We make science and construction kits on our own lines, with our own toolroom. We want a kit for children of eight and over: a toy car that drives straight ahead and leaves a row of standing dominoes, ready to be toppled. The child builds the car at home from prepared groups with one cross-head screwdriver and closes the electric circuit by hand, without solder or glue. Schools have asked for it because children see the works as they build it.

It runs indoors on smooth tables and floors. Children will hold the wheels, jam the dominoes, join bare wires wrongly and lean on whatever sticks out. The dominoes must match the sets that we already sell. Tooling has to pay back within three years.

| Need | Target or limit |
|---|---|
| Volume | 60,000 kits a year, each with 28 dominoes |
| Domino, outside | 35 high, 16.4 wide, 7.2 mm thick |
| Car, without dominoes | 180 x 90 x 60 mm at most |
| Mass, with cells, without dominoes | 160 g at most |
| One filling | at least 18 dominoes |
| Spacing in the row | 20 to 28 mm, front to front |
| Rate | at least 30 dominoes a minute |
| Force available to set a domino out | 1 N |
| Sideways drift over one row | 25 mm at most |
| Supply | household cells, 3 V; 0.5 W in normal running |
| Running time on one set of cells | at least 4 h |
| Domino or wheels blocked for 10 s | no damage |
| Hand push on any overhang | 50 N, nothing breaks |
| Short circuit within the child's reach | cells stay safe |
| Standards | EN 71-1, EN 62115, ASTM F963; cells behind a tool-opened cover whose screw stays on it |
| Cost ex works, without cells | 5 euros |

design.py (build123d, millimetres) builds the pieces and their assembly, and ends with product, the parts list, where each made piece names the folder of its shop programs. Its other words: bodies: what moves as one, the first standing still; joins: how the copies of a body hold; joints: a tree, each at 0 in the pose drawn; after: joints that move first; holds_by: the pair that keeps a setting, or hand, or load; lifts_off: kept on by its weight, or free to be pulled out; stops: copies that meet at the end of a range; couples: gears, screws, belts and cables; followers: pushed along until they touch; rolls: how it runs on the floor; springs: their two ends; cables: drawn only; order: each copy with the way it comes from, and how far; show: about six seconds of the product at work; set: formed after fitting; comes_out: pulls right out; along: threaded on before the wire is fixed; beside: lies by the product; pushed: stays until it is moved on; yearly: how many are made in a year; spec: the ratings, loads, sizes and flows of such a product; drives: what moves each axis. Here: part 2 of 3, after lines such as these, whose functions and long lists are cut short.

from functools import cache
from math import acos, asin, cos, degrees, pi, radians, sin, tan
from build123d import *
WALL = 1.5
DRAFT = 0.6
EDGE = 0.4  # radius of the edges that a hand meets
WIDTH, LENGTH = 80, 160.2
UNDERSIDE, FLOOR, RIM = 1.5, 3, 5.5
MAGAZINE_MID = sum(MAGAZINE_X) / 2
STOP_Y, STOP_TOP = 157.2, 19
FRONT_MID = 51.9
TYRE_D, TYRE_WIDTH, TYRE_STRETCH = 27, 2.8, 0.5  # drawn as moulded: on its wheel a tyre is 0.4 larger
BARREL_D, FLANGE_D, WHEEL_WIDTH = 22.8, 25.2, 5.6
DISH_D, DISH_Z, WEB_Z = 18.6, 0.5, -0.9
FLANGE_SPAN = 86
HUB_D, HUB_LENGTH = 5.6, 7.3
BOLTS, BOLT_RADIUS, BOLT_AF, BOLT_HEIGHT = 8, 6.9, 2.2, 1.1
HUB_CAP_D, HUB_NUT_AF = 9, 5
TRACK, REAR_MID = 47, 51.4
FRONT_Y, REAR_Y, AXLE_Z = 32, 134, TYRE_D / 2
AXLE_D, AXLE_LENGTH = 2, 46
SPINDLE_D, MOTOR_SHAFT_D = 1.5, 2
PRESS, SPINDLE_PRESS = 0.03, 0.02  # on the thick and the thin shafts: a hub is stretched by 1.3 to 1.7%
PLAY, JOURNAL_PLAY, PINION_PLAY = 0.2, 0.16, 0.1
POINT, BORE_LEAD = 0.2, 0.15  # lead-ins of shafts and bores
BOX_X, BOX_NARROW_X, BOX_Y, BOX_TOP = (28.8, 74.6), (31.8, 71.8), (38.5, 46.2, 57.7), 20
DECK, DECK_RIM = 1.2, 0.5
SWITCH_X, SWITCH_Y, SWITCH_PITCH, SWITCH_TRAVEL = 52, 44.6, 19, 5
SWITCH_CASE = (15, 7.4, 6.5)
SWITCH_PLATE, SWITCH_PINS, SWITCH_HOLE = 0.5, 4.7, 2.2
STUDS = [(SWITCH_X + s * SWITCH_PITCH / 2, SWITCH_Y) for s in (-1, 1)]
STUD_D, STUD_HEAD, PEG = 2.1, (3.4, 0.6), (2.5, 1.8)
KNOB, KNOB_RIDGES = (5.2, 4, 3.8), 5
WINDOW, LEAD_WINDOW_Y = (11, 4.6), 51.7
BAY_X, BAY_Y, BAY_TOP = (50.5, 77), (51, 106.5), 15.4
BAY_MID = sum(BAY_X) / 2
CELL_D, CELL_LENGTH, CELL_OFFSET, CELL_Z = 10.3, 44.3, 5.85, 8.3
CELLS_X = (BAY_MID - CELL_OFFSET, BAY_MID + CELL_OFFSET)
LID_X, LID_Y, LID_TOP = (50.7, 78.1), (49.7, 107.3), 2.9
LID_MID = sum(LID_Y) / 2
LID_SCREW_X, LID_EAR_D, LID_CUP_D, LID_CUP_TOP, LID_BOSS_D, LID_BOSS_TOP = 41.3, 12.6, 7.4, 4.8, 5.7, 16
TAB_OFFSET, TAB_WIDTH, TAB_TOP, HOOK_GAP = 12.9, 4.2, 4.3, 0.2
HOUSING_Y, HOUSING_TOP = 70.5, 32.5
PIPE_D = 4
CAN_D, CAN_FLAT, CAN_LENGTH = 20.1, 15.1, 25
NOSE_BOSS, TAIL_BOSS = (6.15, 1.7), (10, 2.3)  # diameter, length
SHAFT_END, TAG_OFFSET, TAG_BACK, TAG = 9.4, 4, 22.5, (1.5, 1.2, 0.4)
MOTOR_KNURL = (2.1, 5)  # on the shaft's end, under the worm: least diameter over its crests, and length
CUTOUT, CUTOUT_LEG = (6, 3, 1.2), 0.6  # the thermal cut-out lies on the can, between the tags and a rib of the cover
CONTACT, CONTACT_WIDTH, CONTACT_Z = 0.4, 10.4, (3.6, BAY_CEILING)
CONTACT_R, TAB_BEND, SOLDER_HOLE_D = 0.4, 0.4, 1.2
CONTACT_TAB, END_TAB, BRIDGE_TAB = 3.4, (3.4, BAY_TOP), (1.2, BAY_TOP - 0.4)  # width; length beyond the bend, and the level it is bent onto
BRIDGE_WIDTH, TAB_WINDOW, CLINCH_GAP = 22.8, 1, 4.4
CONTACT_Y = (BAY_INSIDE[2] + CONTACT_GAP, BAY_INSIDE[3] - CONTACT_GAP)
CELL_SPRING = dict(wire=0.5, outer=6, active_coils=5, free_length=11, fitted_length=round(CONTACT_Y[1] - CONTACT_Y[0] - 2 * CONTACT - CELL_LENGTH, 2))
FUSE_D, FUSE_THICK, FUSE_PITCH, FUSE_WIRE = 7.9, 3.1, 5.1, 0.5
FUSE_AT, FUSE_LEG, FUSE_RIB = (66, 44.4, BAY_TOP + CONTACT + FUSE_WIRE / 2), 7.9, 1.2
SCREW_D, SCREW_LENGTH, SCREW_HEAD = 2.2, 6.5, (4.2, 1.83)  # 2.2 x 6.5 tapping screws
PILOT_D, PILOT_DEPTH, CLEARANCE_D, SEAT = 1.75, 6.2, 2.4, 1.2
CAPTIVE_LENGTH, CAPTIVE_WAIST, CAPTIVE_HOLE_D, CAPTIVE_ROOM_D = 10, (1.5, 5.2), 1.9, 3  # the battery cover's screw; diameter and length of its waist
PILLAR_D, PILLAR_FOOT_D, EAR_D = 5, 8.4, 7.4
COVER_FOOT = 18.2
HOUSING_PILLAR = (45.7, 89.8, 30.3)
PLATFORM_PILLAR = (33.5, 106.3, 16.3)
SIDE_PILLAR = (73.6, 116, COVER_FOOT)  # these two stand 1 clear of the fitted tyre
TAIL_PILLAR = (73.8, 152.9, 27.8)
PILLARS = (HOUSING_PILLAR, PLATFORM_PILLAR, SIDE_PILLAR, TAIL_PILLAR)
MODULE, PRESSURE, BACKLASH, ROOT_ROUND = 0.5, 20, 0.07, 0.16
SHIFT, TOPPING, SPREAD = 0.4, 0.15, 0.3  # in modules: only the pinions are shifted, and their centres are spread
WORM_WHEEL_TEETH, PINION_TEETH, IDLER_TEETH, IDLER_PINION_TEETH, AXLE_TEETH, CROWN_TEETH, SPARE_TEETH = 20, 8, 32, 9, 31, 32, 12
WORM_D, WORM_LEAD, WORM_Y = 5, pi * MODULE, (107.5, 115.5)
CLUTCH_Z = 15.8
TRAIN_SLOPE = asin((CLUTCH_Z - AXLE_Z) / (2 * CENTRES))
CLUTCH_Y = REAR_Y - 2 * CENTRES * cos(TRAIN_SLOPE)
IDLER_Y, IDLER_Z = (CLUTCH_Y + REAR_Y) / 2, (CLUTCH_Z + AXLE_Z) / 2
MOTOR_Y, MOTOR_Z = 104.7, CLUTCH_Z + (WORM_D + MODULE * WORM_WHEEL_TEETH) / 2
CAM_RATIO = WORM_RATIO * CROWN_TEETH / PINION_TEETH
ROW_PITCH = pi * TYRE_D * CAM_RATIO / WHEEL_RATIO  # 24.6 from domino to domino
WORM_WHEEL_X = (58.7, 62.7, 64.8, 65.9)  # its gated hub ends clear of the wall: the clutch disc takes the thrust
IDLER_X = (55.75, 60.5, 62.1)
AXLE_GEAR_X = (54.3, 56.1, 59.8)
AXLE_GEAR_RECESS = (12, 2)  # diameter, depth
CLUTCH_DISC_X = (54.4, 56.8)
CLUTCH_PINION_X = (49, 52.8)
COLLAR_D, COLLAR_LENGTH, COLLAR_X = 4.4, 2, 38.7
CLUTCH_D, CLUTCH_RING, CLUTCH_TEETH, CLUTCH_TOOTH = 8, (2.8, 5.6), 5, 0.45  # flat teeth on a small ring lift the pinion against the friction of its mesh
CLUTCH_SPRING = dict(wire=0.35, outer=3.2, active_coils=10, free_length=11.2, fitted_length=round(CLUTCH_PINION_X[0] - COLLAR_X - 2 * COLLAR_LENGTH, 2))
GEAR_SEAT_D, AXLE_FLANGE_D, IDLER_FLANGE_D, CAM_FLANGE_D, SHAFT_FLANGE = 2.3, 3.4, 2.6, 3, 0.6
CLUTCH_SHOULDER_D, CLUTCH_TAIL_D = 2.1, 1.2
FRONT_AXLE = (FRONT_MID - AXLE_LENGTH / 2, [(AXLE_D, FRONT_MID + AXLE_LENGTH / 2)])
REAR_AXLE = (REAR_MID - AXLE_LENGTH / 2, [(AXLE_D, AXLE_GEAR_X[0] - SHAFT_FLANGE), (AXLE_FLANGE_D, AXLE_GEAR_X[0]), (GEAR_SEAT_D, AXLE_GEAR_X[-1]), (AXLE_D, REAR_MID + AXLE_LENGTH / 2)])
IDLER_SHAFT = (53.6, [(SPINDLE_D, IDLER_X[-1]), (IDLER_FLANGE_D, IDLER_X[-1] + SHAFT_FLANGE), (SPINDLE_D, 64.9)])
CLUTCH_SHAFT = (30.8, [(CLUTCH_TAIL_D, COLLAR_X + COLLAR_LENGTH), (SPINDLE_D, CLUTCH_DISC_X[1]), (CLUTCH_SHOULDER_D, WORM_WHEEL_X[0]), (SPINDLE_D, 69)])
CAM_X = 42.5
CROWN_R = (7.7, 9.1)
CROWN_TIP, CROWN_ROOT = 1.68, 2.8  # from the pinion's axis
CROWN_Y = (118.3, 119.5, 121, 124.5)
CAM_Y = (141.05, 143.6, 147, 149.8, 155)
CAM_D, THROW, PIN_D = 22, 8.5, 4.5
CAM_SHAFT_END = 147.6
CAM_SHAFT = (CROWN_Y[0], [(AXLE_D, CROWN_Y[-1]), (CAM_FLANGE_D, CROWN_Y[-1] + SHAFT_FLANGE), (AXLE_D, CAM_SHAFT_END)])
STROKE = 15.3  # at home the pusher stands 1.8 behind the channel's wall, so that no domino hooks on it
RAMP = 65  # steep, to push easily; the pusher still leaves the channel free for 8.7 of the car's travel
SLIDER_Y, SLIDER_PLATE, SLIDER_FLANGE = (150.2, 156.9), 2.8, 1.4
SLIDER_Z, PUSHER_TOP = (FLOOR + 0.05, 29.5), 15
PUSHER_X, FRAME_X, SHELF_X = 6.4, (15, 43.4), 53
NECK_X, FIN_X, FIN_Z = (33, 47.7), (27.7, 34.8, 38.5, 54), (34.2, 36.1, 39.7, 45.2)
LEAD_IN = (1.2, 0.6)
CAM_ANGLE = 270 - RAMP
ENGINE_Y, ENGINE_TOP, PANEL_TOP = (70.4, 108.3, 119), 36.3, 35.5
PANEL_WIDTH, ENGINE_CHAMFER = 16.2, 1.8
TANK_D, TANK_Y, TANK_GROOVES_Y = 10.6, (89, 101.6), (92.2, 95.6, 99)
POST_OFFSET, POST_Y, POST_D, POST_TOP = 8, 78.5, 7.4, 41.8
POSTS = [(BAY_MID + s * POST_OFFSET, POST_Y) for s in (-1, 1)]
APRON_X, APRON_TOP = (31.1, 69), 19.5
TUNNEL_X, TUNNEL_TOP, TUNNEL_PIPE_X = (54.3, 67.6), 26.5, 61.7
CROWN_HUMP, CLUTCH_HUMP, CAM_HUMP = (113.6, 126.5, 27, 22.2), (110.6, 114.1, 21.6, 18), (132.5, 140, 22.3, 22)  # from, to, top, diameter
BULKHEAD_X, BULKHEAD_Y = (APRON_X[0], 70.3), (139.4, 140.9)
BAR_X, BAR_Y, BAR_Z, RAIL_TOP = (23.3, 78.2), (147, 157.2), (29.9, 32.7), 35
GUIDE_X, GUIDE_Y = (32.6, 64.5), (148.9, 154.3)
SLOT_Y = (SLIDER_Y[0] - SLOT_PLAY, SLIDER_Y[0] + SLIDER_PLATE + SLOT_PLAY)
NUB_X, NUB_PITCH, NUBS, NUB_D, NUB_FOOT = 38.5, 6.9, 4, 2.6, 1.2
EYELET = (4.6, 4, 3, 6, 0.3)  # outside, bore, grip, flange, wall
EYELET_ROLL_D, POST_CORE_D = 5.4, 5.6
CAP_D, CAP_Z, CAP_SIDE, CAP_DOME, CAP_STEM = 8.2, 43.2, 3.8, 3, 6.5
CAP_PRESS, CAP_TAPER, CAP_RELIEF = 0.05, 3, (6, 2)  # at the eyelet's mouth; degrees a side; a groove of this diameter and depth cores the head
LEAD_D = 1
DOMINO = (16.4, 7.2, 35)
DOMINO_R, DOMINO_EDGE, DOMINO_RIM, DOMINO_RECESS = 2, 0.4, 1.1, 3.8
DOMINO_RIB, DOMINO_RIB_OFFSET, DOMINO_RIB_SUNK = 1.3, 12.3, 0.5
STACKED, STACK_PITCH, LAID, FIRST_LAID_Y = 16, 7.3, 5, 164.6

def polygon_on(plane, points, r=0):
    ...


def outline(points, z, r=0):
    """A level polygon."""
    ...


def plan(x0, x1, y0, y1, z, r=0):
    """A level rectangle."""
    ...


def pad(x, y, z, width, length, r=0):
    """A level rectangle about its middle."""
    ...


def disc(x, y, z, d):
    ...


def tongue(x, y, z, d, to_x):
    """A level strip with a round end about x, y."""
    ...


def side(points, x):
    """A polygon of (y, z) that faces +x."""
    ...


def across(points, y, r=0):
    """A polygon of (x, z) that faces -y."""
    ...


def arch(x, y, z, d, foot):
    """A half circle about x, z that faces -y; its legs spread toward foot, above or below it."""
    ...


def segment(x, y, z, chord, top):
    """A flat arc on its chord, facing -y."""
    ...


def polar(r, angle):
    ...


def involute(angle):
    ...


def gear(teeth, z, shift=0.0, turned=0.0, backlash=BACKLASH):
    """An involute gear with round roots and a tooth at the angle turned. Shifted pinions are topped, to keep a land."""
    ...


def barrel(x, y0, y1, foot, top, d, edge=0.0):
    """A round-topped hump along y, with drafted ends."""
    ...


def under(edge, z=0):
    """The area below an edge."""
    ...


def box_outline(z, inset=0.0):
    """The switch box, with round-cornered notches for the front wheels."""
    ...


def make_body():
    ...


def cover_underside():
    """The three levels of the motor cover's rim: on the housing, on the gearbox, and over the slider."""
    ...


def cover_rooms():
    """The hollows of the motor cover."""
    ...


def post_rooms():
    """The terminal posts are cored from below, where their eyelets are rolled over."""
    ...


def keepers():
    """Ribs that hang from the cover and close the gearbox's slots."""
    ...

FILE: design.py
@cache
def make_motor_cover():
    (x0, x1), (y0, knee, y1) = BAY_X, ENGINE_Y
    drop = y1 - knee
    with BuildPart() as engine:
        extrude(plan(x0 - 0.1, x1 + 0.1, y0 - 0.2, y1, COVER_FOOT), ENGINE_TOP - COVER_FOOT, taper=DRAFT)
        extrude(side([(knee, ENGINE_TOP), (y1, ENGINE_TOP - drop), (y1, ENGINE_TOP)], 0), WIDTH, mode=Mode.SUBTRACT)
        chamfer([e for e in engine.edges() if e.center().Z > ENGINE_TOP - drop + 1 and (abs(e.center().X - BAY_MID) > 10 or e.center().Y < y0 + 1)], ENGINE_CHAMFER)
        panel = [(y0 - 1, PANEL_TOP), (knee + 0.2, PANEL_TOP), (y1 + 0.2, PANEL_TOP - drop), (y1 + 0.2, ENGINE_TOP), (y0 - 1, ENGINE_TOP)]
        extrude(side(panel, BAY_MID - PANEL_WIDTH / 2), PANEL_WIDTH, mode=Mode.SUBTRACT)
    with BuildPart() as tunnel:
        extrude(plan(*TUNNEL_X, y1 - 4, BULKHEAD_Y[0] + 0.7, COVER_FOOT), TUNNEL_TOP - COVER_FOOT, taper=DRAFT)
        chamfer(tunnel.edges().group_by(Axis.Z)[-1].filter_by(Axis.Y), 1.2)
        extrude(arch(TUNNEL_PIPE_X, BULKHEAD_Y[0] + 0.7, TUNNEL_TOP, PIPE_D, TUNNEL_TOP - 1), BULKHEAD_Y[0] - y1 + 5.5)
    with BuildPart() as bulkhead:
        y = BULKHEAD_Y[0]
        extrude(plan(*BULKHEAD_X, y, BAR_Y[0] + 2, COVER_FOOT), RAIL_TOP, taper=DRAFT)
        extrude(side([(y - 1, COVER_FOOT), (y - 1, BAR_Z[0]), (y + 1.5, BAR_Z[1] - 0.3), (y + 2.8, BAR_Z[1] - 0.3), (y + 4, RAIL_TOP), (y + 6.9, RAIL_TOP), (y + 8.4, BAR_Z[1]), (y + 8.4, COVER_FOOT)], 0), WIDTH, mode=Mode.INTERSECT)
    with BuildPart() as bar:
        extrude(plan(*BAR_X, *BAR_Y, BAR_Z[0], 3.8), RAIL_TOP - BAR_Z[0], taper=DRAFT)
        extrude(side([(BAR_Y[0] - 1, BAR_Z[1]), (GUIDE_Y[1] + 0.2, BAR_Z[1]), (GUIDE_Y[1] + 1.2, RAIL_TOP), (BAR_Y[0] - 1, RAIL_TOP)], 0), WIDTH, mode=Mode.SUBTRACT)
        extrude([across([(x, BAR_Z[1]), (x + s * 1.5, RAIL_TOP), (x - s, RAIL_TOP), (x - s, BAR_Z[1])], LENGTH).face() for x, s in zip(BAR_X, (1, -1))], 6, mode=Mode.SUBTRACT)
    with BuildPart() as part:
        add([engine.part, tunnel.part, bulkhead.part, bar.part])
        # The apron over the gears, with its ear and its humps
        px, py, top = PLATFORM_PILLAR
        apron = [(APRON_X[0], py + 1), (x0 + 1, py + 1), (x0 + 1, y1 - 1), (APRON_X[1], y1 - 1), (APRON_X[1], BULKHEAD_Y[0] + 0.7), (APRON_X[0], BULKHEAD_Y[0] + 0.7)]
        extrude(outline(apron, COVER_FOOT), APRON_TOP - COVER_FOOT)
        add([barrel(CAM_X, start, end, COVER_FOOT, crest, d) for start, end, crest, d in (CROWN_HUMP, CLUTCH_HUMP, CAM_HUMP)])
        # The pipe runs up the front, through the tank and down the slope
        with BuildLine() as path:
            FilletPolyline((BAY_MID, HOUSING_Y, HOUSING_TOP - 1), (BAY_MID, HOUSING_Y, PANEL_TOP - 0.1), (BAY_MID, knee + 0.1, PANEL_TOP - 0.1), (BAY_MID, y1 - 0.9, PANEL_TOP - drop + 0.9), radius=2.4)
        sweep(disc(BAY_MID, HOUSING_Y, HOUSING_TOP - 1, PIPE_D), path.line)
        with BuildPart():
            add(barrel(BAY_MID, *TANK_Y, PANEL_TOP - 0.5, PANEL_TOP + TANK_D / 2, TANK_D, 1))
            for y in TANK_GROOVES_Y:
                extrude(segment(BAY_MID, y + 0.6, PANEL_TOP + 3.2, 12, PANEL_TOP + 7) - arch(BAY_MID, y + 0.6, PANEL_TOP, TANK_D - 1.2, PANEL_TOP - 1), 1.2, mode=Mode.SUBTRACT)
        extrude(side(under(cover_underside()), 0), WIDTH, mode=Mode.SUBTRACT)
        extrude(disc(*SIDE_PILLAR[:2], COVER_FOOT, 6.9), 6, taper=DRAFT)
        add(cover_rooms(), mode=Mode.SUBTRACT)
        # Terminal posts
        extrude([disc(*post, POST_TOP, POST_D).face() for post in POSTS], PANEL_TOP - 0.5 - POST_TOP, taper=-3)
        extrude([disc(*post, POST_TOP, EYELET[0] + 0.1).face() for post in POSTS], -EYELET[2], mode=Mode.SUBTRACT)
        add(post_rooms(), mode=Mode.SUBTRACT)
        # Ears for the screws
        hx, hy, htop = HOUSING_PILLAR
        extrude(tongue(hx, hy, HOUSING_TOP, 5, x0 + 1), 2)
        extrude(disc(hx, hy, HOUSING_TOP, EAR_D), ENGINE_TOP - 0.3 - HOUSING_TOP, taper=1)
        extrude(disc(hx, hy, HOUSING_TOP, EAR_D), htop - 0.8 - HOUSING_TOP, taper=1)
        extrude(disc(px, py, COVER_FOOT, EAR_D + 1), APRON_TOP - COVER_FOOT)
        extrude(disc(px, py, COVER_FOOT, EAR_D + 1), top - 0.8 - COVER_FOOT, taper=1)
        extrude(disc(*TAIL_PILLAR[:2], BAR_Z[0], EAR_D), TAIL_PILLAR[2] - 0.8 - BAR_Z[0], taper=1)
        for x, y, z in PILLARS:
            extrude(disc(x, y, z + SEAT, 4.4 if (x, y, z) == SIDE_PILLAR else 5), 12, taper=-DRAFT, mode=Mode.SUBTRACT)
            extrude(disc(x, y, z, CLEARANCE_D), SEAT, mode=Mode.SUBTRACT)
            extrude(disc(x, y, z, PILLAR_D + PLAY), -1, mode=Mode.SUBTRACT)
        # The slider's fin runs between two ledges, each with a row of nubs. Their faces are unbroken, so that its neck finds no edge to hook on
        extrude(plan(*GUIDE_X, *GUIDE_Y, BAR_Z[0]), NUB_FOOT, mode=Mode.SUBTRACT)
        rows = (SLIDER_Y[0] - PLAY, SLIDER_Y[0] + SLIDER_PLATE + PLAY + 2.5)
        extrude([arch(NUB_X + k * NUB_PITCH, y, BAR_Z[1], NUB_D, BAR_Z[0] + NUB_FOOT).face() for k in range(NUBS) for y in rows], 2.5)
        extrude([arch(x + s * (NUB_D / 2 + 0.1), rows[1], BAR_Z[1], NUB_D, BAR_Z[1] - 0.5).face() for x, s in zip(GUIDE_X, (-1, 1))], rows[1] - rows[0] + 2.5)
        # The slot runs on under the fin's nose, so that the cover goes on with the slider pushed out
        extrude(plan(FIN_X[0] - 0.4, GUIDE_X[1], *SLOT_Y, RAIL_TOP, 0.1), BAR_Z[0] - RAIL_TOP, taper=DRAFT, mode=Mode.SUBTRACT)
        # Ribs hold the motor and the shafts down
        extrude([pad(BAY_MID, y, PANEL_TOP - 1, 11, 1.2, 0.2).face() for y in (TANK_Y[0] - 2, TANK_Y[1] + 1)], MOTOR_Z + CAN_FLAT / 2 - PANEL_TOP + 1, taper=DRAFT)
        add(keepers())
    return part.part


@cache
def make_switch_deck():
    top = BOX_TOP + DECK
    (x0, x1), (n0, n1), (y0, y1, y2) = BOX_X, BOX_NARROW_X, BOX_Y
    with BuildPart() as part:
        extrude(box_outline(BOX_TOP), DECK + DECK_RIM)
        fillet(part.edges().group_by(Axis.Z)[-1], EDGE)
        extrude(box_outline(top, 1.1), DECK_RIM, mode=Mode.SUBTRACT)
        extrude([pad(SWITCH_X, y, BOX_TOP, *WINDOW, 0.6).face() for y in (SWITCH_Y, LEAD_WINDOW_Y)], DECK, mode=Mode.SUBTRACT)
        extrude([disc(*stud, top, PEG[0]).face() for stud in STUDS], PEG[1], taper=3)
        fillet(part.edges().group_by(Axis.Z)[-1], 0.6)
        # Studs that are hot-staked over the switch's plate, and lips that locate the deck in its box
        extrude([disc(*stud, BOX_TOP, STUD_D).face() for stud in STUDS], -SWITCH_PLATE)
        extrude([disc(*stud, BOX_TOP - SWITCH_PLATE, STUD_HEAD[0]).face() for stud in STUDS], -STUD_HEAD[1])
        gap = WALL + 0.1
        lips = [plan(x0 + gap, x0 + gap + DECK, y1 + 2.5, y2 - 2.5, BOX_TOP), plan(x1 - gap - DECK, x1 - gap, y1 + 2.5, y2 - 2.5, BOX_TOP),
                plan(n0 + 2.5, n0 + 8, y0 + gap, y0 + gap + DECK, BOX_TOP), plan(n1 - 8, n1 - 2.5, y0 + gap, y0 + gap + DECK, BOX_TOP), plan(n0 + 4, n1 - 4, y2 - gap - DECK, y2 - gap, BOX_TOP)]
        extrude([lip.face() for lip in lips], -1.2)
        # A rib keeps the fuse in its cradle
        extrude(pad(*FUSE_AT[:2], BOX_TOP, 1, FUSE_D / 2), FUSE_AT[2] + FUSE_THICK / 2 + 0.1 - BOX_TOP, taper=DRAFT)
    return part.part


@cache
def make_battery_cover():
    with BuildPart() as part:
        extrude(plan(*LID_X, *LID_Y, UNDERSIDE, 1.8), LID_TOP - UNDERSIDE)
        extrude(tongue(LID_SCREW_X, LID_MID, UNDERSIDE, LID_EAR_D, BAY_MID), LID_TOP - UNDERSIDE)
        extrude(disc(LID_SCREW_X, LID_MID, LID_TOP, LID_CUP_D), LID_CUP_TOP - LID_TOP, taper=1)
        extrude(disc(LID_SCREW_X, LID_MID, UNDERSIDE, 4.8), LID_CUP_TOP - SEAT - UNDERSIDE, taper=1, mode=Mode.SUBTRACT)
        # The screw's thread cuts its way through this hole once; then its waist turns free in it, and it stays with the cover
        extrude(disc(LID_SCREW_X, LID_MID, UNDERSIDE, CAPTIVE_HOLE_D), LID_CUP_TOP, mode=Mode.SUBTRACT)
        hook = [(BAY_X[1] + 0.15, LID_TOP - 0.5), (LID_X[1], LID_TOP - 0.5), (LID_X[1], LID_TOP + HOOK_GAP), (WIDTH - 0.3, LID_TOP + HOOK_GAP), (WIDTH - 0.3, TAB_TOP), (BAY_X[1] + 0.15, TAB_TOP)]
        extrude([across(hook, LID_MID + s * TAB_OFFSET + TAB_WIDTH / 2).face() for s in (-1, 1)], TAB_WIDTH)
    return part.part


# Running gear

@cache
def make_wheel():
    """The flanges stand in turn on each side, so that the mould needs no slides."""
    half, land = WHEEL_WIDTH / 2, TYRE_WIDTH / 2
    with BuildPart() as part:
        extrude(disc(0, 0, -half, BARREL_D - 2), WHEEL_WIDTH)
        for k in range(4):
            # Each quarter of the barrel narrows away from its flange
            s, seat = (-1 if k % 2 else 1), BARREL_D / 2
            lean = tan(radians(DRAFT))
            rim = [(seat - 1.5, -s * half), (seat - half * lean - 0.3, -s * half), (seat - half * lean, s * (0.3 - half)), (seat + land * lean, s * land), (seat + land * lean, s * half), (seat - 1.5, s * half)]
            flange = [(seat - 1, s * land), (FLANGE_D / 2, s * land), (FLANGE_D / 2, s * (half - EDGE)), (FLANGE_D / 2 - EDGE, s * half), (seat - 1, s * half)]
            for section, span in ((rim, 90), (flange, FLANGE_SPAN)):
                revolve(across(section, 0).rotate(Axis.Z, 90 * k - span / 2), Axis.Z, span)
        extrude(disc(0, 0, half, DISH_D), DISH_Z - half, taper=8, mode=Mode.SUBTRACT)
        extrude(disc(0, 0, -half, BARREL_D - 3), half + WEB_Z, taper=2, mode=Mode.SUBTRACT)
        extrude(disc(0, 0, WEB_Z, HUB_D + 0.2), -HUB_LENGTH - WEB_Z, taper=1)
        extrude([pad(0, 0, WEB_Z, *size).face() for size in ((BARREL_D - 2, 1), (1, BARREL_D - 2))], -1.5)
        extrude(disc(0, 0, DISH_Z, HUB_CAP_D), 1, taper=15)
        with BuildSketch(Plane.XY.offset(DISH_Z)):
            RegularPolygon(HUB_NUT_AF / 2, 6, major_radius=False)
        extrude(amount=half - DISH_Z, taper=3)
        with BuildSketch(Plane.XY.offset(DISH_Z)), PolarLocations(BOLT_RADIUS, BOLTS, 180 / BOLTS):
            RegularPolygon(BOLT_AF / 2, 6, major_radius=False)
        extrude(amount=BOLT_HEIGHT)
        extrude(disc(0, 0, -HUB_LENGTH, AXLE_D - PRESS), HUB_LENGTH - (TRACK - AXLE_LENGTH) / 2, mode=Mode.SUBTRACT)
        extrude(disc(0, 0, -HUB_LENGTH, AXLE_D + 0.5), 0.35, taper=45, mode=Mode.SUBTRACT)
    return part.part


@cache
def make_tyre():
    bore, half = (BARREL_D - TYRE_STRETCH) / 2, TYRE_WIDTH / 2
    shoulder = TYRE_D / 2 - half
    with BuildPart() as part:
        with BuildSketch(Plane.XZ):
            with BuildLine():
                ThreePointArc((shoulder, -half), (TYRE_D / 2, 0), (shoulder, half))
                Polyline((shoulder, half), (bore, half), (bore, -half), (shoulder, -half))
            make_face()
        revolve(axis=Axis.Z)
    return part.part


def shaft_outline(start, steps):
    """The half section (r, z) of a shaft, with pointed ends and broken shoulders."""
    radii, ends = [0, *(d / 2 for d, _ in steps), 0], [0, *(end - start for _, end in steps)]
    points = []
    for r0, r1, z in zip(radii, radii[1:], ends):
        edge = POINT / 2 if r0 and r1 else POINT
        points += [(r0, z), (r1 - edge, z), (r1, z + edge)] if r1 > r0 else [(r0, z - edge), (r0 - edge, z), (r1, z)]
    return points


def shaft(start, steps):
    """It is knurled where something is pressed on."""
    with BuildPart() as part:
        revolve(across(shaft_outline(start, steps), 0), Axis.Z)
    return part.part


def make_front_axle():
    return shaft(*FRONT_AXLE)


def make_rear_axle():
    """The gear's seat is the thicker, so that the gear passes clear over the wheel's knurl."""
    return shaft(*REAR_AXLE)


def make_clutch_shaft():
    """Its middle journal spaces disc and worm wheel; the disc passes clear over the collar's knurl."""
    return shaft(*CLUTCH_SHAFT)


def make_idler_shaft():
    return shaft(*IDLER_SHAFT)


def make_cam_shaft():
    return shaft(*CAM_SHAFT)


def stations(values):
    return [v - values[0] for v in values[1:]]


def bore(d, z0, z1, blind=False):
    """A bore with a lead-in at each open end, to be cut from a hub."""
    r = d / 2
    end = [(r, z1)] if blind else [(r, z1 - BORE_LEAD), (r + BORE_LEAD, z1)]
    with BuildPart() as part:
        revolve(across([(0, z0), (r + BORE_LEAD, z0), (r, z0 + BORE_LEAD), *end, (0, z1)], 0), Axis.Z)
    return part.part


@cache
def make_worm():
    """Single start, right hand. The thread is thinned, as it runs in straight teeth. The motor's shaft bottoms in its bore."""
    length, tip, root = WORM_Y[1] - WORM_Y[0], WORM_D / 2 + MODULE, WORM_D / 2 - 1.2 * MODULE
    half = lambda r: WORM_LEAD / 4 + 0.05 + (r - WORM_D / 2) * tan(radians(PRESSURE))
    first = (CLUTCH_Y - WORM_Y[0]) % WORM_LEAD - 1.5 * WORM_LEAD
    groove = across([(root, -half(root)), (tip + 0.1, -half(tip + 0.1)), (tip + 0.1, half(tip + 0.1)), (root, half(root))], 0)
    with BuildPart() as turn:
        sweep(groove, Edge.make_helix(WORM_LEAD, WORM_LEAD, WORM_D / 2), is_frenet=True)
    with BuildPart() as part:
        extrude(disc(0, 0, 0, 2 * tip), length)
        for k in range(int((length - first) / WORM_LEAD) + 2):
            add(Pos(0, 0, first + k * WORM_LEAD) * turn.part, mode=Mode.SUBTRACT)
        add(bore(MOTOR_SHAFT_D - PRESS, 0, MOTOR_Y + SHAFT_END - WORM_Y[0], blind=True), mode=Mode.SUBTRACT)
    return part.part


@cache
def make_worm_wheel():
    pinion, wheel, hub = stations(WORM_WHEEL_X)
    with BuildPart() as part:
        extrude(gear(PINION_TEETH, 0, SHIFT), pinion)
        extrude(gear(WORM_WHEEL_TEETH, pinion, turned=90 + degrees(TRAIN_SLOPE) + 180 / WORM_WHEEL_TEETH, backlash=0.2), wheel - pinion)
        extrude(disc(0, 0, wheel, 7.3), hub - wheel - 0.2)
        extrude(disc(0, 0, hub, 5.3), wheel + 0.2 - hub, mode=Mode.SUBTRACT)
        extrude(disc(0, 0, wheel, 3.3), hub - wheel)
        add(bore(SPINDLE_D - SPINDLE_PRESS, 0, hub), mode=Mode.SUBTRACT)
    return part.part


@cache
def make_idler_gear():
    pinion, wheel = stations(IDLER_X)
    with BuildPart() as part:
        extrude(gear(IDLER_PINION_TEETH, 0, SHIFT), pinion)
        extrude(gear(IDLER_TEETH, pinion, turned=180 / IDLER_TEETH), wheel - pinion)
        add(bore(SPINDLE_D - SPINDLE_PRESS, 0, wheel), mode=Mode.SUBTRACT)
    return part.part


@cache
def make_axle_gear():
    """Its pinion serves only as a hub."""
    pinion, wheel = stations(AXLE_GEAR_X)
    with BuildPart() as part:
        extrude(gear(SPARE_TEETH, 0), pinion)
        extrude(gear(AXLE_TEETH, pinion), wheel - pinion)
        web = wheel - AXLE_GEAR_RECESS[1]
        extrude(disc(0, 0, wheel, AXLE_GEAR_RECESS[0]), web - wheel, taper=3, mode=Mode.SUBTRACT)
        extrude(disc(0, 0, web, 5.5), wheel - web, taper=1)
        add(bore(GEAR_SEAT_D - PRESS, 0, wheel), mode=Mode.SUBTRACT)
    return part.part


def clutch_face(length):
    """A disc with a ring of V-shaped face teeth, whose flanks meet at their middle height at z = length."""
    low, high, step = length - CLUTCH_TOOTH / 2, length + CLUTCH_TOOTH / 2, pi / CLUTCH_TEETH
    with BuildPart() as notch:
        loft([Face(Wire.make_polygon([(r, 0, low), (*polar(r, step), high), (*polar(r, -step), high)])) for r in (1, CLUTCH_D / 2)], ruled=True)
    with BuildPart() as part:
        extrude(disc(0, 0, 0, CLUTCH_D), low - 0.1)
        extrude(disc(0, 0, low - 0.1, CLUTCH_RING[1]) - disc(0, 0, low - 0.1, CLUTCH_RING[0]), CLUTCH_TOOTH + 0.05)
        with PolarLocations(0, CLUTCH_TEETH):
            add(notch.part, mode=Mode.SUBTRACT)
    return part.part


@cache
def make_clutch_disc():
    length = CLUTCH_DISC_X[1] - CLUTCH_DISC_X[0]
    with BuildPart() as part:
        add(clutch_face(length))
        add(bore(SPINDLE_D - SPINDLE_PRESS, 0, length - CLUTCH_TOOTH / 2 - 0.1), mode=Mode.SUBTRACT)
    return part.part


@cache
def make_clutch_pinion():
    """It runs free on the shaft, and rides over the disc's teeth when a domino jams."""
    pinion, face = stations((*CLUTCH_PINION_X, CLUTCH_DISC_X[0]))
    with BuildPart() as part:
        extrude(gear(PINION_TEETH, 0, SHIFT), pinion)
        with Locations((0, 0, pinion)):
            add(clutch_face(face - pinion))
        add(bore(SPINDLE_D + PINION_PLAY, 0, face - CLUTCH_TOOTH / 2 - 0.1), mode=Mode.SUBTRACT)
    return part.part


def collar(d):
    with BuildPart() as part:
        extrude(disc(0, 0, 0, COLLAR_D), COLLAR_LENGTH)
        add(bore(d, 0, COLLAR_LENGTH), mode=Mode.SUBTRACT)
    return part.part


def make_clutch_collar():
    return collar(CLUTCH_TAIL_D - SPINDLE_PRESS)


def make_spring_seat():
    return collar(SPINDLE_D + PLAY)


def coil(spring):
    with BuildPart() as part:
        extrude(disc(0, 0, 0, spring["outer"]) - disc(0, 0, 0, spring["outer"] - 2 * spring["wire"]), spring["fitted_length"])
    return part.part


def make_clutch_spring():
    return coil(CLUTCH_SPRING)


def crown_tooth(r):
    """The section at radius r of a face tooth: the rack that the pinion rolls on there. z is measured from the pinion's axis."""
    pitch, rolling = MODULE * PINION_TEETH / 2, r * PINION_TEETH / CROWN_TEETH
    angle = acos(pitch * cos(radians(PRESSURE)) / rolling)
    pinion = 2 * rolling * (MODULE * (pi / 2 + 2 * SHIFT * tan(radians(PRESSURE))) / (2 * pitch) + involute(radians(PRESSURE)) - involute(angle))
    half = lambda z: (2 * pi * r / CROWN_TEETH - pinion - BACKLASH) / 2 + (z - rolling) * tan(angle)
    root = min(half(CROWN_ROOT), pi * r / CROWN_TEETH - 0.1)
    tip = max(CROWN_TIP, rolling * cos(angle) ** 2)  # lower at the inner end, where it would cut into the pinion's root
    return polygon_on(Plane.YZ.offset(r), [(-half(tip), tip), (half(tip), tip), (root, CROWN_ROOT + 0.05), (-root, CROWN_ROOT + 0.05)])


@cache
def make_crown_gear():
    """The pinion on its back serves only as a hub."""
    back, cone, hub, end = stations((CLUTCH_Y, *CROWN_Y))
    r0, r1 = CROWN_R
    dish = [(0, back), (2.4, back), (2.4, back + 0.2), (r0 - 1, back + 0.2), (r0 - 0.2, CROWN_ROOT), (r1 + 0.05, CROWN_ROOT), (r1 + 0.05, back), (r1 - 0.9, back + 0.1), (r1 - 1.5, cone + 0.3),
            (3.55, cone + 0.3), (3.55, hub), (0, hub)]
    with BuildPart() as tooth:
        loft([crown_tooth(r) for r in (r0, (r0 + r1) / 2, r1)], ruled=True)
    with BuildPart() as part:
        revolve(across(dish, 0), Axis.Z)
        extrude(gear(SPARE_TEETH, hub), end - hub)
        with PolarLocations(0, CROWN_TEETH, 180 / CROWN_TEETH):
            add(tooth.part)
        add(bore(AXLE_D - PRESS, back, end), mode=Mode.SUBTRACT)
    return part.part


@cache
def make_cam():
    rim, back, web, pin = stations(CAM_Y)
    with BuildPart() as part:
        extrude(disc(0, 0, back, CAM_D), rim - back, taper=1)
        extrude(disc(0, 0, rim, CAM_D - 3), back - WALL - rim, taper=2, mode=Mode.SUBTRACT)
        extrude(disc(0, 0, back - 1, 5.2), 1 - back, taper=1)
        extrude(disc(0, 0, back, 5), web - back, taper=1)
        extrude(plan(0, THROW, -1.2, 1.2, back), web - back - 0.3, taper=1)
        extrude(disc(THROW, 0, back, PIN_D + 0.06), pin - back, taper=DRAFT)
        extrude(disc(THROW, 0, pin, 2.2), back - pin, taper=DRAFT, mode=Mode.SUBTRACT)
        extrude(disc(0, 0, 0, AXLE_D - PRESS), CAM_SHAFT_END - CAM_Y[0], mode=Mode.SUBTRACT)
        extrude(disc(0, 0, 0, AXLE_D + 0.4), 0.3, taper=45, mode=Mode.SUBTRACT)
    return part.part


def slider_window():
    """The pin pushes the slider out on the ramp and draws it back by the upright side; then it rests while the stack closes up."""
    reach, ramp = THROW + PIN_D / 2 + 0.1, radians(RAMP)
    upright = CAM_X + reach - STROKE
    touch = (CAM_X - reach * sin(ramp), CLUTCH_Z - reach * cos(ramp))
    low, high, pocket = CLUTCH_Z - reach - PLAY, CLUTCH_Z + reach + PLAY, upright - PIN_D - 2.5 * PLAY
    head, foot = (touch[0] - (high - touch[1]) / tan(ramp), high), (pocket, touch[1] - (pocket - touch[0]) * tan(ramp))
    with BuildSketch(Plane.XZ.offset(-SLIDER_Y[1])) as sketch:
        Polygon((upright, low), (upright, high), head, foot, (pocket, low), align=None)
        fillet(sketch.vertices().group_by(Axis.Y)[0] + sketch.vertices().group_by(Axis.Y)[-1], 1.5)
    return sketch.sketch

@cache
def make_slider():
    (y0, y1), (z0, z1), (f0, f1), t = SLIDER_Y, SLIDER_Z, FRAME_X, SLIDER_FLANGE
    frame = [(PUSHER_X, z0), (f1, z0), (f1, z1 - t), (SHELF_X, z1 - t), (SHELF_X, z1), (f0, z1), (f0, PUSHER_TOP), (PUSHER_X, PUSHER_TOP)]
    inside = [(PUSHER_X + t, z0 + t), (f1 - t, z0 + t), (f1 - t, z1 - t), (f0 + t, z1 - t), (f0 + t, PUSHER_TOP - t), (PUSHER_X + t, PUSHER_TOP - t)]
    fin = [(NECK_X[0], z1 - 1), (NECK_X[1], z1 - 1), (NECK_X[1], FIN_Z[0]), (FIN_X[3], FIN_Z[0]), (FIN_X[3], FIN_Z[2]), (FIN_X[2], FIN_Z[2]), (FIN_X[2], FIN_Z[3]), (FIN_X[1], FIN_Z[3]),
           (FIN_X[0], FIN_Z[1]), (FIN_X[0], FIN_Z[0]), (NECK_X[0], FIN_Z[0])]
    with BuildPart() as part:
        with BuildPart() as ribbed:
            extrude(outline(frame, 0), y1 - y0, taper=DRAFT)
            extrude(outline(inside, y1 - y0, 0.5), SLIDER_PLATE - y1 + y0, taper=DRAFT, mode=Mode.SUBTRACT)
            mirror(about=Plane.XY, mode=Mode.REPLACE)
        add(Plane.XZ.offset(-y0) * ribbed.part, mode=Mode.REPLACE)
        extrude(across(fin, y0 + SLIDER_PLATE, 0.4), SLIDER_PLATE)
        extrude(across([(f1 - 0.5, z1 - 7.5), (f1 + 2.4, z1 - 7.5), (f1 + 2.4, z1 - 1), (f1 - 0.5, z1 - 1)], y0 + SLIDER_PLATE), SLIDER_PLATE)
        extrude(slider_window(), y1 - y0, mode=Mode.SUBTRACT)
        # A lead-in keeps the pusher off the next domino
        extrude(outline([(PUSHER_X, y0), (PUSHER_X + LEAD_IN[0], y0), (PUSHER_X, y0 + LEAD_IN[1])], 0), PUSHER_TOP + 1, mode=Mode.SUBTRACT)
    return part.part


@cache
def make_domino():
    """It lies on its back, with the recess up. Loaded recess to the rear, it rides on stop and pusher with its lower rib."""
    width, thick, height = DOMINO
    with BuildPart() as part:
        extrude(pad(0, 0, 0, width, height, DOMINO_R), thick, taper=DRAFT)
        fillet(part.edges().group_by(Axis.Z)[0] + part.edges().group_by(Axis.Z)[-1], DOMINO_EDGE)
        extrude(pad(0, 0, thick, width - 2 * DOMINO_RIM, height - 2 * DOMINO_RIM, 1), -DOMINO_RECESS, taper=1, mode=Mode.SUBTRACT)
        with BuildPart() as ribs:
            extrude([pad(0, s * DOMINO_RIB_OFFSET, thick - DOMINO_RECESS, width - DOMINO_RIM, DOMINO_RIB).face() for s in (-1, 1)], DOMINO_RECESS - DOMINO_RIB_SUNK, taper=1)
            fillet(ribs.edges().group_by(Axis.Z)[-1].filter_by(Axis.X), DOMINO_EDGE)
    return part.part


# Electrics

@cache
def make_terminal_cap():
    """Its plain stem is a self-locking taper: it wedges the bare wires against the eyelet on whichever side they lie."""
    r, top = CAP_D / 2, CAP_SIDE + CAP_DOME
    mouth, (groove, root) = POST_TOP + EYELET[4] - CAP_Z, CAP_RELIEF
    stem = lambda z: (EYELET[1] + CAP_PRESS) / 2 + (z - mouth) * tan(radians(CAP_TAPER))
    with BuildPart() as part:
        with BuildSketch(Plane.XZ):
            with BuildLine():
                Polyline((0.6, top), (0, top), (0, 0), (r + 0.2, 0), (r + 0.2, CAP_SIDE - 0.5))
                ThreePointArc((r + 0.2, CAP_SIDE - 0.5), (r - 0.95, top - 1.05), (0.6, top))
            make_face()
        revolve(axis=Axis.Z)
        with BuildSketch():
            RegularPolygon(r + 0.1, 8)
        extrude(amount=top + 1, taper=1, mode=Mode.INTERSECT)
        extrude(disc(0, 0, 0, groove), root, taper=1, mode=Mode.SUBTRACT)
        revolve(across([(0, root), (0, -CAP_STEM), (stem(-CAP_STEM) - POINT, -CAP_STEM), (stem(POINT - CAP_STEM), POINT - CAP_STEM), (stem(root), root)], 0), Axis.Z)
        # Cored from below
        extrude(disc(0, 0, -CAP_STEM, 2), CAP_STEM + CAP_SIDE + 1, taper=DRAFT, mode=Mode.SUBTRACT)
    return part.part


def make_eyelet():
    """As set, with its end rolled over."""
    outside, inside, length, flange, wall = EYELET
    with BuildPart() as part:
        revolve(across([(inside / 2, -length - wall), (EYELET_ROLL_D / 2, -length - wall), (EYELET_ROLL_D / 2, -length), (outside / 2, -length), (outside / 2, 0), (flange / 2, 0), (flange / 2, wall), (inside / 2, wall)], 0), Axis.Z)
    return part.part


PLATE_HEIGHT = CONTACT_Z[1] - CONTACT_Z[0]
SOLDER_HOLE_AT = END_TAB[0] - 1.8  # beyond the bend


def bend_start(tab):
    return tab[1] - TAB_BEND - CONTACT_Z[0]


def contact_outline(width, top):
    """A plate whose tab stands straight up to top."""
    half = [(width / 2, 0), (width / 2, PLATE_HEIGHT), (CONTACT_TAB / 2, PLATE_HEIGHT), (CONTACT_TAB / 2, top)]
    return [*half, *((-x, y) for x, y in reversed(half))]


def clinched_contact(width, tab):
    """The tab is bent over onto the bay's roof once the plate is in its place."""
    start, half = bend_start(tab), CONTACT_TAB / 2
    with BuildPart() as part:
        extrude(outline(contact_outline(width, start + 1), 0, CONTACT_R), CONTACT)
        split(bisect_by=Plane.XZ.offset(-start))
        revolve(across([(-half, 0), (half, 0), (half, CONTACT), (-half, CONTACT)], start), Axis((0, start, CONTACT + TAB_BEND), (1, 0, 0)), 90)
        extrude(pad(0, start + TAB_BEND + CONTACT / 2, CONTACT + TAB_BEND, CONTACT_TAB, CONTACT), tab[0])
        fillet(part.edges().group_by(Axis.Z)[-1].filter_by(Axis.Y), CONTACT_R)
    return part.part


def make_end_contact():
    with BuildPart() as part:
        add(clinched_contact(CONTACT_WIDTH, END_TAB))
        with Locations((0, bend_start(END_TAB) + TAB_BEND, CONTACT + TAB_BEND + SOLDER_HOLE_AT)):
            Cylinder(SOLDER_HOLE_D / 2, 2, rotation=(90, 0, 0), mode=Mode.SUBTRACT)
    return part.part


def make_bridge_contact():
    return clinched_contact(BRIDGE_WIDTH, BRIDGE_TAB)


def make_fuse():
    """A radial PTC disc, lying flat, with its legs cut short."""
    with BuildPart() as part:
        Cylinder(FUSE_D / 2, FUSE_THICK)
        fillet(part.edges().filter_by(GeomType.CIRCLE), 1)
        with Locations(*[(s * FUSE_PITCH / 2, FUSE_LEG / 2, 0) for s in (-1, 1)]):
            Cylinder(FUSE_WIRE / 2, FUSE_LEG, rotation=(90, 0, 0))
    return part.part


def make_cell_spring():
    return coil(CELL_SPRING)  # straight, not tapered


def make_cell():
    r = CELL_D / 2
    with BuildPart() as part:
        revolve(across([(0, 0), (r - 0.4, 0), (r, 0.5), (r, 42.6), (r - 0.4, 43.1), (1.85, 43.1), (1.85, CELL_LENGTH), (0, CELL_LENGTH)], 0), Axis.Z)
    return part.part


def make_motor():
    """A 130 can motor, its shaft along +z from the front face, with two solder tags on a flat of its end cap."""
    with BuildPart() as part:
        extrude(disc(0, 0, 0, CAN_D) & pad(0, 0, 0, CAN_D, CAN_FLAT), -CAN_LENGTH)
        extrude(disc(0, 0, -CAN_LENGTH, TAIL_BOSS[0]), -TAIL_BOSS[1])
        extrude(disc(0, 0, 0, NOSE_BOSS[0]), NOSE_BOSS[1])
        extrude([pad(s * TAG_OFFSET, -(CAN_FLAT + TAG[1]) / 2, -TAG_BACK, *TAG[:2]).face() for s in (-1, 1)], TAG[2] / 2, both=True)
        extrude(disc(0, 0, -CAN_LENGTH, MOTOR_SHAFT_D + 0.04), CAN_LENGTH + NOSE_BOSS[1], mode=Mode.SUBTRACT)
    return part.part


def make_motor_shaft():
    """The motor is bought with a straight knurl on this shaft, which keys the worm. It is drawn plain."""
    with BuildPart() as part:
        extrude(disc(0, 0, -CAN_LENGTH, MOTOR_SHAFT_D), CAN_LENGTH + SHAFT_END)
    return part.part


def make_thermal_cutout():
    """It lies on the motor's can. One leg is soldered to the motor's tag, the other to the red lead."""
    length, width, height = CUTOUT
    with BuildPart() as part:
        extrude(pad(0, 0, 0, length, width, 0.3), height)
        legs = [pad(-TAG_OFFSET / 2, -(width + CUTOUT_LEG) / 2, height / 2, 0.8, CUTOUT_LEG), pad(-(length + CUTOUT_LEG) / 2, 0, height / 2, CUTOUT_LEG, 0.8)]
        extrude([leg.face() for leg in legs], 0.3)
    return part.part


def make_switch():
    """The plate's upper face is at z = 0."""
    length, width, height = SWITCH_CASE
    with BuildPart() as part:
        extrude(pad(0, 0, 0, SWITCH_PITCH + 4.4, width, 1), -SWITCH_PLATE)
        extrude(pad(0, 0, 0, length, width), -height)
        extrude([disc(s * SWITCH_PITCH / 2, 0, 0, SWITCH_HOLE).face() for s in (-1, 1)], -1, mode=Mode.SUBTRACT)
        extrude(pad(0, 0, 0, KNOB[0] + SWITCH_TRAVEL, KNOB[1] + 0.1), -3, mode=Mode.SUBTRACT)
        extrude([pad(k * SWITCH_PINS, 0, -height, 0.5, 1.8).face() for k in (-1, 0, 1)], -3.2)
    return part.part


def make_switch_knob():
    length, width, height = KNOB
    with BuildPart() as part:
        extrude(pad(0, 0, -3, length, width), height + 3)
        extrude([pad((k / KNOB_RIDGES - 0.5) * length, 0, height, 0.4, width).face() for k in range(1, KNOB_RIDGES)], -0.4, mode=Mode.SUBTRACT)
    return part.part


def tapping_screw(length, neck):
    """neck: the outline between thread and head."""
    d, h = SCREW_HEAD
    with BuildPart() as part:
        revolve(across([(0, -length), (0.2, -length), (SCREW_D / 2, 1.76 - length), *neck, (d / 2, 0), (d / 2, 1.06), (1.4, h), (0, h)], 0), Axis.Z)
        extrude([pad(0, 0, h, *size).face() for size in ((2.2, 0.5), (0.5, 2.2))], -1, mode=Mode.SUBTRACT)
    return part.part


def make_screw():
    return tapping_screw(SCREW_LENGTH, [(SCREW_D / 2, 0)])


def make_captive_screw():
    d, length = CAPTIVE_WAIST
    return tapping_screw(CAPTIVE_LENGTH, [(SCREW_D / 2, -length), (d / 2, -length), (d / 2, 0)])


# Places

def along(axis, at, toward):
    """The place of a round piece: its z along the axis, its x toward a direction."""
    return Plane(origin=at, x_dir=toward, z_dir=axis).location


X, Y, Z = (1, 0, 0), (0, 1, 0), (0, 0, 1)
RIGHT, AHEAD, DOWN = (-1, 0, 0), (0, -1, 0), (0, 0, -1)
TRAIN = (0, cos(TRAIN_SLOPE), -sin(TRAIN_SLOPE))
on_clutch = lambda x: (x, CLUTCH_Y, CLUTCH_Z)
on_idler = lambda x: (x, IDLER_Y, IDLER_Z)
on_cam = lambda y: (CAM_X, y, CLUTCH_Z)
WHEEL_PLACES = [along((s, 0, 0), (mid + s * TRACK / 2, y, AXLE_Z), Z) for mid, y in ((FRONT_MID, FRONT_Y), (REAR_MID, REAR_Y)) for s in (-1, 1)]
CELL_FACES_Y = (CONTACT_Y[0] + CONTACT, CONTACT_Y[1] - CONTACT)
STACK_Y = SLIDER_Y[0] - 0.05
standing = lambda x, y: along(AHEAD, (x, y, DOMINO[2] / 2), X)
CUTOUT_AT = (BAY_MID - TAG_OFFSET / 2, MOTOR_Y - TAG_BACK + TAG[2] / 2 + CUTOUT_LEG + CUTOUT[1] / 2, MOTOR_Z + CAN_FLAT / 2)

if __name__ == "__main__":
    motor_place = along(Y, (BAY_MID, MOTOR_Y, MOTOR_Z), X)
    wheel, tyre, domino, screw = make_wheel(), make_tyre(), make_domino(), make_screw()
    cell, cell_spring, end_contact, eyelet, cap = make_cell(), make_cell_spring(), make_end_contact(), make_eyelet(), make_terminal_cap()
    assembly = Compound(children=[
        Location() * make_body(),  # Body-1
        Location() * make_motor_cover(),  # Motor cover-1
        Location() * make_switch_deck(),  # Switch deck-1
        Location() * make_battery_cover(),  # Battery cover-1
        *[place * wheel for place in WHEEL_PLACES],  # Wheel
        *[place * tyre for place in WHEEL_PLACES],  # Tyre
        along(X, (FRONT_AXLE[0], FRONT_Y, AXLE_Z), Y) * make_front_axle(),  # Front axle-1
        along(X, (REAR_AXLE[0], REAR_Y, AXLE_Z), Y) * make_rear_axle(),  # Rear axle-1
        along(X, (AXLE_GEAR_X[0], REAR_Y, AXLE_Z), TRAIN) * make_axle_gear(),  # Axle gear-1
        along(X, on_idler(IDLER_SHAFT[0]), Y) * make_idler_shaft(),  # Idler shaft-1
        along(X, on_idler(IDLER_X[0]), TRAIN) * make_idler_gear(),  # Idler gear-1
        along(X, on_clutch(CLUTCH_SHAFT[0]), Y) * make_clutch_shaft(),  # Clutch shaft-1
        along(X, on_clutch(WORM_WHEEL_X[0]), TRAIN) * make_worm_wheel(),  # Worm wheel-1
        along(RIGHT, on_clutch(CLUTCH_DISC_X[1]), (0, *polar(1, pi / CLUTCH_TEETH))) * make_clutch_disc(),  # Clutch disc-1
        along(X, on_clutch(CLUTCH_PINION_X[0]), Y) * make_clutch_pinion(),  # Clutch pinion-1
        along(X, on_clutch(CLUTCH_PINION_X[0] - COLLAR_LENGTH), Y) * make_spring_seat(),  # Spring seat-1
        along(X, on_clutch(COLLAR_X + COLLAR_LENGTH), Y) * make_clutch_spring(),  # Clutch spring-1
        along(X, on_clutch(COLLAR_X), Y) * make_clutch_collar(),  # Clutch collar-1
        along(Y, on_cam(CAM_SHAFT[0]), X) * make_cam_shaft(),  # Cam shaft-1
        along(Y, on_cam(CLUTCH_Y), X) * make_crown_gear(),  # Crown gear-1
        along(Y, on_cam(CAM_Y[0]), (cos(radians(CAM_ANGLE)), 0, sin(radians(CAM_ANGLE)))) * make_cam(),  # Cam-1
        Location() * make_slider(),  # Slider-1
        motor_place * make_motor(),  # Motor-1
        motor_place * make_motor_shaft(),  # Motor shaft-1
        Pos(*CUTOUT_AT) * make_thermal_cutout(),  # Thermal cutout-1
        along(Y, (BAY_MID, WORM_Y[0], MOTOR_Z), DOWN) * make_worm(),  # Worm-1
        Pos(SWITCH_X, SWITCH_Y, BOX_TOP) * make_switch(),  # Switch-1
        Pos(SWITCH_X - SWITCH_TRAVEL / 2, SWITCH_Y, BOX_TOP) * make_switch_knob(),  # Switch knob-1
        *[along(AHEAD, (x, CELL_FACES_Y[0], CONTACT_Z[0]), X) * end_contact for x in CELLS_X],  # End contact
        Pos(*FUSE_AT) * make_fuse(),  # Fuse-1
        along(Y, (BAY_MID, CELL_FACES_Y[1], CONTACT_Z[0]), RIGHT) * make_bridge_contact(),  # Bridge contact-1
        along(Y, (CELLS_X[0], CELL_FACES_Y[0], CELL_Z), X) * cell_spring,  # Cell spring-1
        along(AHEAD, (CELLS_X[1], CELL_FACES_Y[1], CELL_Z), X) * cell_spring,  # Cell spring-2
        along(Y, (CELLS_X[0], CELL_FACES_Y[1] - CELL_LENGTH, CELL_Z), X) * cell,  # Cell-1
        along(AHEAD, (CELLS_X[1], CELL_FACES_Y[0] + CELL_LENGTH, CELL_Z), X) * cell,  # Cell-2
        *[Pos(*post, POST_TOP) * eyelet for post in POSTS],  # Eyelet
        *[Pos(*post, CAP_Z) * cap for post in POSTS],  # Terminal cap
        *[Pos(x, y, z + SEAT) * screw for x, y, z in PILLARS],  # Screw
        along(DOWN, (LID_SCREW_X, LID_MID, LID_CUP_TOP - SEAT), X) * make_captive_screw(),  # Captive screw-1
        *[standing(MAGAZINE_MID, STACK_Y - k * STACK_PITCH) * domino for k in range(STACKED)],  # Domino
        *[standing(PUSHER_X - DOMINO[0] / 2, FIRST_LAID_Y + k * ROW_PITCH) * domino for k in range(LAID)],  # Domino
    ])

RED, WHITE = "#d81e2c plastic", "white plastic"
ACETAL, NYLON, WIRE, BRASS = "acetal (POM)", "PA6", "cold-heading steel C10C", "brass C260"
MOTOR = f"DC motor, 130 size, 3 V 0.2 W, with two leads, a thermal cut-out for 72 C on its can and a knurled shaft end, {MOTOR_KNURL[0]} x {MOTOR_KNURL[1]}"
SWITCH = "panel slide switch 1P2T, 0.5 A, holes 19 apart"


def made(name, material="ABS", finish=RED, **more):
    return {name: {"folder": name.lower().replace(" ", "_"), "material": material, "finish": finish, **more}}


def copies(name, first, last):
    return [f"{name}-{k}" for k in range(first, last + 1)]


def put(names, way=None, travel=30, **more):
    return {"put": [names] if isinstance(names, str) else names, **({"from": way, "travel": travel} if way else {}), **more}


def lead(colour, *points):
    return {"d": LEAD_D, "finish": f"{colour} plastic", "through": [["chassis", at, way] for at, way in points]}


def pitch_point(y, z, teeth):
    """Where a pinion touches the wheel behind it; it is rolled into its bearings about this point."""
    return BAY_MID, y + TRAIN[1] * MODULE * teeth / 2, z + TRAIN[2] * MODULE * teeth / 2


def wheel_set(first):
    """The two wheels of an axle are pressed on, and their tyres stretched over the flanges."""
    return [step for k, way in ((first, RIGHT), (first + 1, X)) for step in (put(f"Wheel-{k}", way, 12), put(f"Tyre-{k}", way, 8))]


# The motor runs free at 4,450 rpm, gives 0.6 mN m at 3,115 and stalls at 2. A full magazine asks 0.2: the car makes 20 mm/s and lays 50 dominoes a minute.
# The worm passes on 0.3 and locks itself. At a friction of 0.12, 0.2 and 0.28, with that of the sliding pinion counted, the clutch slips at 4, 6 and 9 mN m.
# The stalled motor gives 17, 12.5 and 9.8 there, and a push of 1 N at the slider takes 3.3, 4.4 and 6.3; a domino needs 0.2 N.
MOTOR_RATED, MOTOR_STALL, MOTOR_RPM = 0.0006, 0.002, 3115
FEED, PUSH = STOP_Y - STACK_Y, MAGAZINE_MID + DOMINO[0] / 2 - PUSHER_X
DRAWN_BACK = 360 - CAM_ANGLE  # turn of the cam until the slider is home
CLEARED = DRAWN_BACK - degrees(acos(1 - (STROKE - PUSH - 2 * PLAY) / THROW))  # and until the pusher lets the stack go
CLOSED_UP = CLEARED + 360 * FEED / ROW_PITCH
motor_at = lambda cam: cam * CAM_RATIO
drive_to = lambda cam, **more: {"motor": motor_at(cam), "row": ROW_PITCH * cam / 360, **more}
TAG_Y, TAG_Z = CONTACT_Y[0] - TAB_BEND - SOLDER_HOLE_AT, BAY_TOP + CONTACT
FUSE_END = (FUSE_AT[0] - FUSE_PITCH / 2, TAG_Y - 1, FUSE_AT[2])
PIN_Z, LOOP_Z, TERMINAL_Z = BOX_TOP - SWITCH_CASE[2] - 2, RIM + 0.5, POST_TOP + EYELET[4] + LEAD_D / 2
MOTOR_TAG_Y, MOTOR_TAG_Z = MOTOR_Y - TAG_BACK, MOTOR_Z + CAN_FLAT / 2 + 0.7
MOTOR_ENDS = [(CUTOUT_AT[0] - CUTOUT[0] / 2 - CUTOUT_LEG, CUTOUT_AT[1]), (BAY_MID + TAG_OFFSET + TAG[0] / 2, MOTOR_TAG_Y)]  # where the red and the black lead start

product = {
    "name": "A domino-laying toy car",
    "yearly": 60000,
    "pieces": {
        **made("Body"), **made("Motor cover"), **made("Switch deck", set=True), **made("Battery cover"), **made("Slider", ACETAL), **made("Wheel"), **made("Terminal cap", "PP"),
        **made("Tyre", "silicone", WHITE),
        **made("Domino", "ABS", "#1c1b1c plastic"),
        **made("Worm", ACETAL, WHITE), **made("Worm wheel", NYLON, WHITE), **made("Idler gear", ACETAL, WHITE), **made("Axle gear", NYLON, WHITE),
        **made("Clutch disc", NYLON, WHITE), **made("Clutch pinion", ACETAL, WHITE), **made("Spring seat", ACETAL, WHITE), **made("Clutch collar", ACETAL, WHITE),
        **made("Crown gear", NYLON, WHITE), **made("Cam", NYLON, WHITE),
        **made("Front axle", WIRE, "nickel"), **made("Rear axle", WIRE, "nickel"), **made("Idler shaft", WIRE, "nickel"), **made("Clutch shaft", WIRE, "nickel"), **made("Cam shaft", WIRE, "nickel"),
        **made("Clutch spring", "stainless steel 304", "stainless steel"), **made("Cell spring", "spring steel", "nickel"),
        **made("End contact", BRASS, "nickel", set=True), **made("Bridge contact", BRASS, "nickel", set=True),
        "Motor": {"bought": MOTOR, "finish": "zinc steel", "material": "steel", "grams": 16},
        "Motor shaft": {"bought": MOTOR, "finish": "steel", "material": "steel", "grams": 0.9},
        "Thermal cutout": {"bought": MOTOR, "finish": "black plastic", "material": "PA6", "grams": 0.1},
        "Switch": {"bought": SWITCH, "finish": "blackened steel", "material": "steel", "grams": 1.5},
        "Switch knob": {"bought": SWITCH, "finish": "black plastic", "material": "PA6", "grams": 0.2},
        "Eyelet": {"bought": "brass eyelet 4.6 x 4", "finish": "brass", "material": "brass", "grams": 0.15, "set": True},
        "Fuse": {"bought": "resettable PTC fuse, radial, 0.5 A hold, 1 A trip", "finish": "yellow plastic", "material": "PA6", "grams": 0.25},
        "Cell": {"bought": "CELL AAA", "grams": 11.5},
        "Screw": {"bought": f"TAPPING {SCREW_D}x{SCREW_LENGTH}"},
        "Captive screw": {"bought": f"captive pan-head tapping screw {SCREW_D} x {CAPTIVE_LENGTH}, waisted, cross recess", "finish": "zinc steel", "material": "steel", "grams": 0.3,
                          "threads": [{"male": True, "d": SCREW_D, "pitch": -0.8, "from": (0, 0, -CAPTIVE_WAIST[1]), "to": (0, 0, -CAPTIVE_LENGTH)}]},
    },
    "bodies": {
        "chassis": ["Body-1"],
        "front wheels": ["Front axle-1", *copies("Wheel", 1, 2), *copies("Tyre", 1, 2)],
        "rear wheels": ["Rear axle-1", "Axle gear-1", *copies("Wheel", 3, 4), *copies("Tyre", 3, 4)],
        "idler": ["Idler shaft-1", "Idler gear-1"],
        "clutch": ["Clutch shaft-1", "Worm wheel-1", "Clutch disc-1", "Clutch collar-1"],
        "clutch pinion": ["Clutch pinion-1", "Spring seat-1"],
        "rotor": ["Motor shaft-1", "Worm-1"],
        "cam": ["Cam shaft-1", "Crown gear-1", "Cam-1"],
        "slider": ["Slider-1"],
        "knob": ["Switch knob-1"],
        "stack": copies("Domino", 2, STACKED),
        "last domino": ["Domino-1"],
        "row": copies("Domino", STACKED + 1, STACKED + LAID),
    },
    "joins": [
        *[[f"Wheel-{k}", "Front axle-1" if k < 3 else "Rear axle-1", "press"] for k in range(1, 5)],
        *[[f"Tyre-{k}", f"Wheel-{k}", "press"] for k in range(1, 5)],  # stretched on, between the flanges
        ["Axle gear-1", "Rear axle-1", "press"], ["Idler gear-1", "Idler shaft-1", "press"], ["Worm-1", "Motor shaft-1", "press"],
        *[[name, "Clutch shaft-1", "press"] for name in ("Worm wheel-1", "Clutch disc-1", "Clutch collar-1")],
        ["Crown gear-1", "Cam shaft-1", "press"], ["Cam-1", "Cam shaft-1", "press"],
        ["Front axle-1", "Body-1", "snap"],
        ["Switch deck-1", "Switch-1", "stake"], ["Switch deck-1", "Body-1", "glue"],
        ["Thermal cutout-1", "Motor-1", "glue"],  # by the motor's maker
        *[[name, "Body-1", "stake"] for name in ("End contact-1", "End contact-2", "Bridge contact-1")],  # their tabs are bent over, not upset
        ["Fuse-1", "End contact-2", "solder"], ["Cell spring-1", "End contact-1", "solder"], ["Cell spring-2", "Bridge contact-1", "solder"],
        *[[f"Eyelet-{k}", "Motor cover-1", "stake"] for k in (1, 2)],
        *[[f"Terminal cap-{k}", f"Eyelet-{k}", "press"] for k in (1, 2)],
    ],
    "joints": [
        {"name": "rear axle", "type": "hinge", "on": "chassis", "moves": "rear wheels", "at": (REAR_MID, REAR_Y, AXLE_Z), "axis": X},
        {"name": "front axle", "type": "hinge", "on": "chassis", "moves": "front wheels", "at": (FRONT_MID, FRONT_Y, AXLE_Z), "axis": X},
        {"name": "idler", "type": "hinge", "on": "chassis", "moves": "idler", "at": on_idler(IDLER_X[1]), "axis": X},
        {"name": "clutch", "type": "hinge", "on": "chassis", "moves": "clutch", "at": on_clutch(BAY_MID), "axis": X},
        {"name": "motor", "type": "hinge", "on": "chassis", "moves": "rotor", "at": (BAY_MID, MOTOR_Y, MOTOR_Z), "axis": Y},
        {"name": "cam", "type": "hinge", "on": "chassis", "moves": "cam", "at": on_cam(REAR_Y), "axis": AHEAD},
        {"name": "clutch lift", "type": "slide", "on": "clutch", "moves": "clutch pinion", "at": on_clutch(CLUTCH_PINION_X[0]), "axis": RIGHT, "range": [0, CLUTCH_TOOTH]},
        {"name": "slider", "type": "slide", "on": "chassis", "moves": "slider", "at": (CAM_X, SLIDER_Y[0] + SLIDER_PLATE / 2, CLUTCH_Z), "axis": X, "range": [0, STROKE]},
        {"name": "switch", "type": "slide", "on": "chassis", "moves": "knob", "at": (SWITCH_X, SWITCH_Y, BOX_TOP), "axis": X, "range": [0, SWITCH_TRAVEL], "holds_by": ["Switch knob-1", "Switch-1"]},
        {"name": "feed", "type": "slide", "on": "chassis", "moves": "stack", "at": (MAGAZINE_MID, POST_Y, FLOOR), "axis": Y, "range": [0, FEED], "lifts_off": True, "after": {"motor": motor_at(DRAWN_BACK)}},
        {"name": "exit", "type": "slide", "on": "stack", "moves": "last domino", "at": (MAGAZINE_MID, STACK_Y, FLOOR), "axis": RIGHT, "range": [0, PUSH], "lifts_off": True, "comes_out": True,
         "after": {"motor": motor_at(DRAWN_BACK), "feed": FEED}},
        {"name": "row", "type": "slide", "on": "chassis", "moves": "row", "at": (0, FIRST_LAID_Y, FLOOR), "axis": Y, "range": [0, ROW_PITCH], "lifts_off": True, "comes_out": True},
    ],
    "stops": [{"joint": "feed", "at": FEED, "between": ["Domino-1", "Body-1"]}],
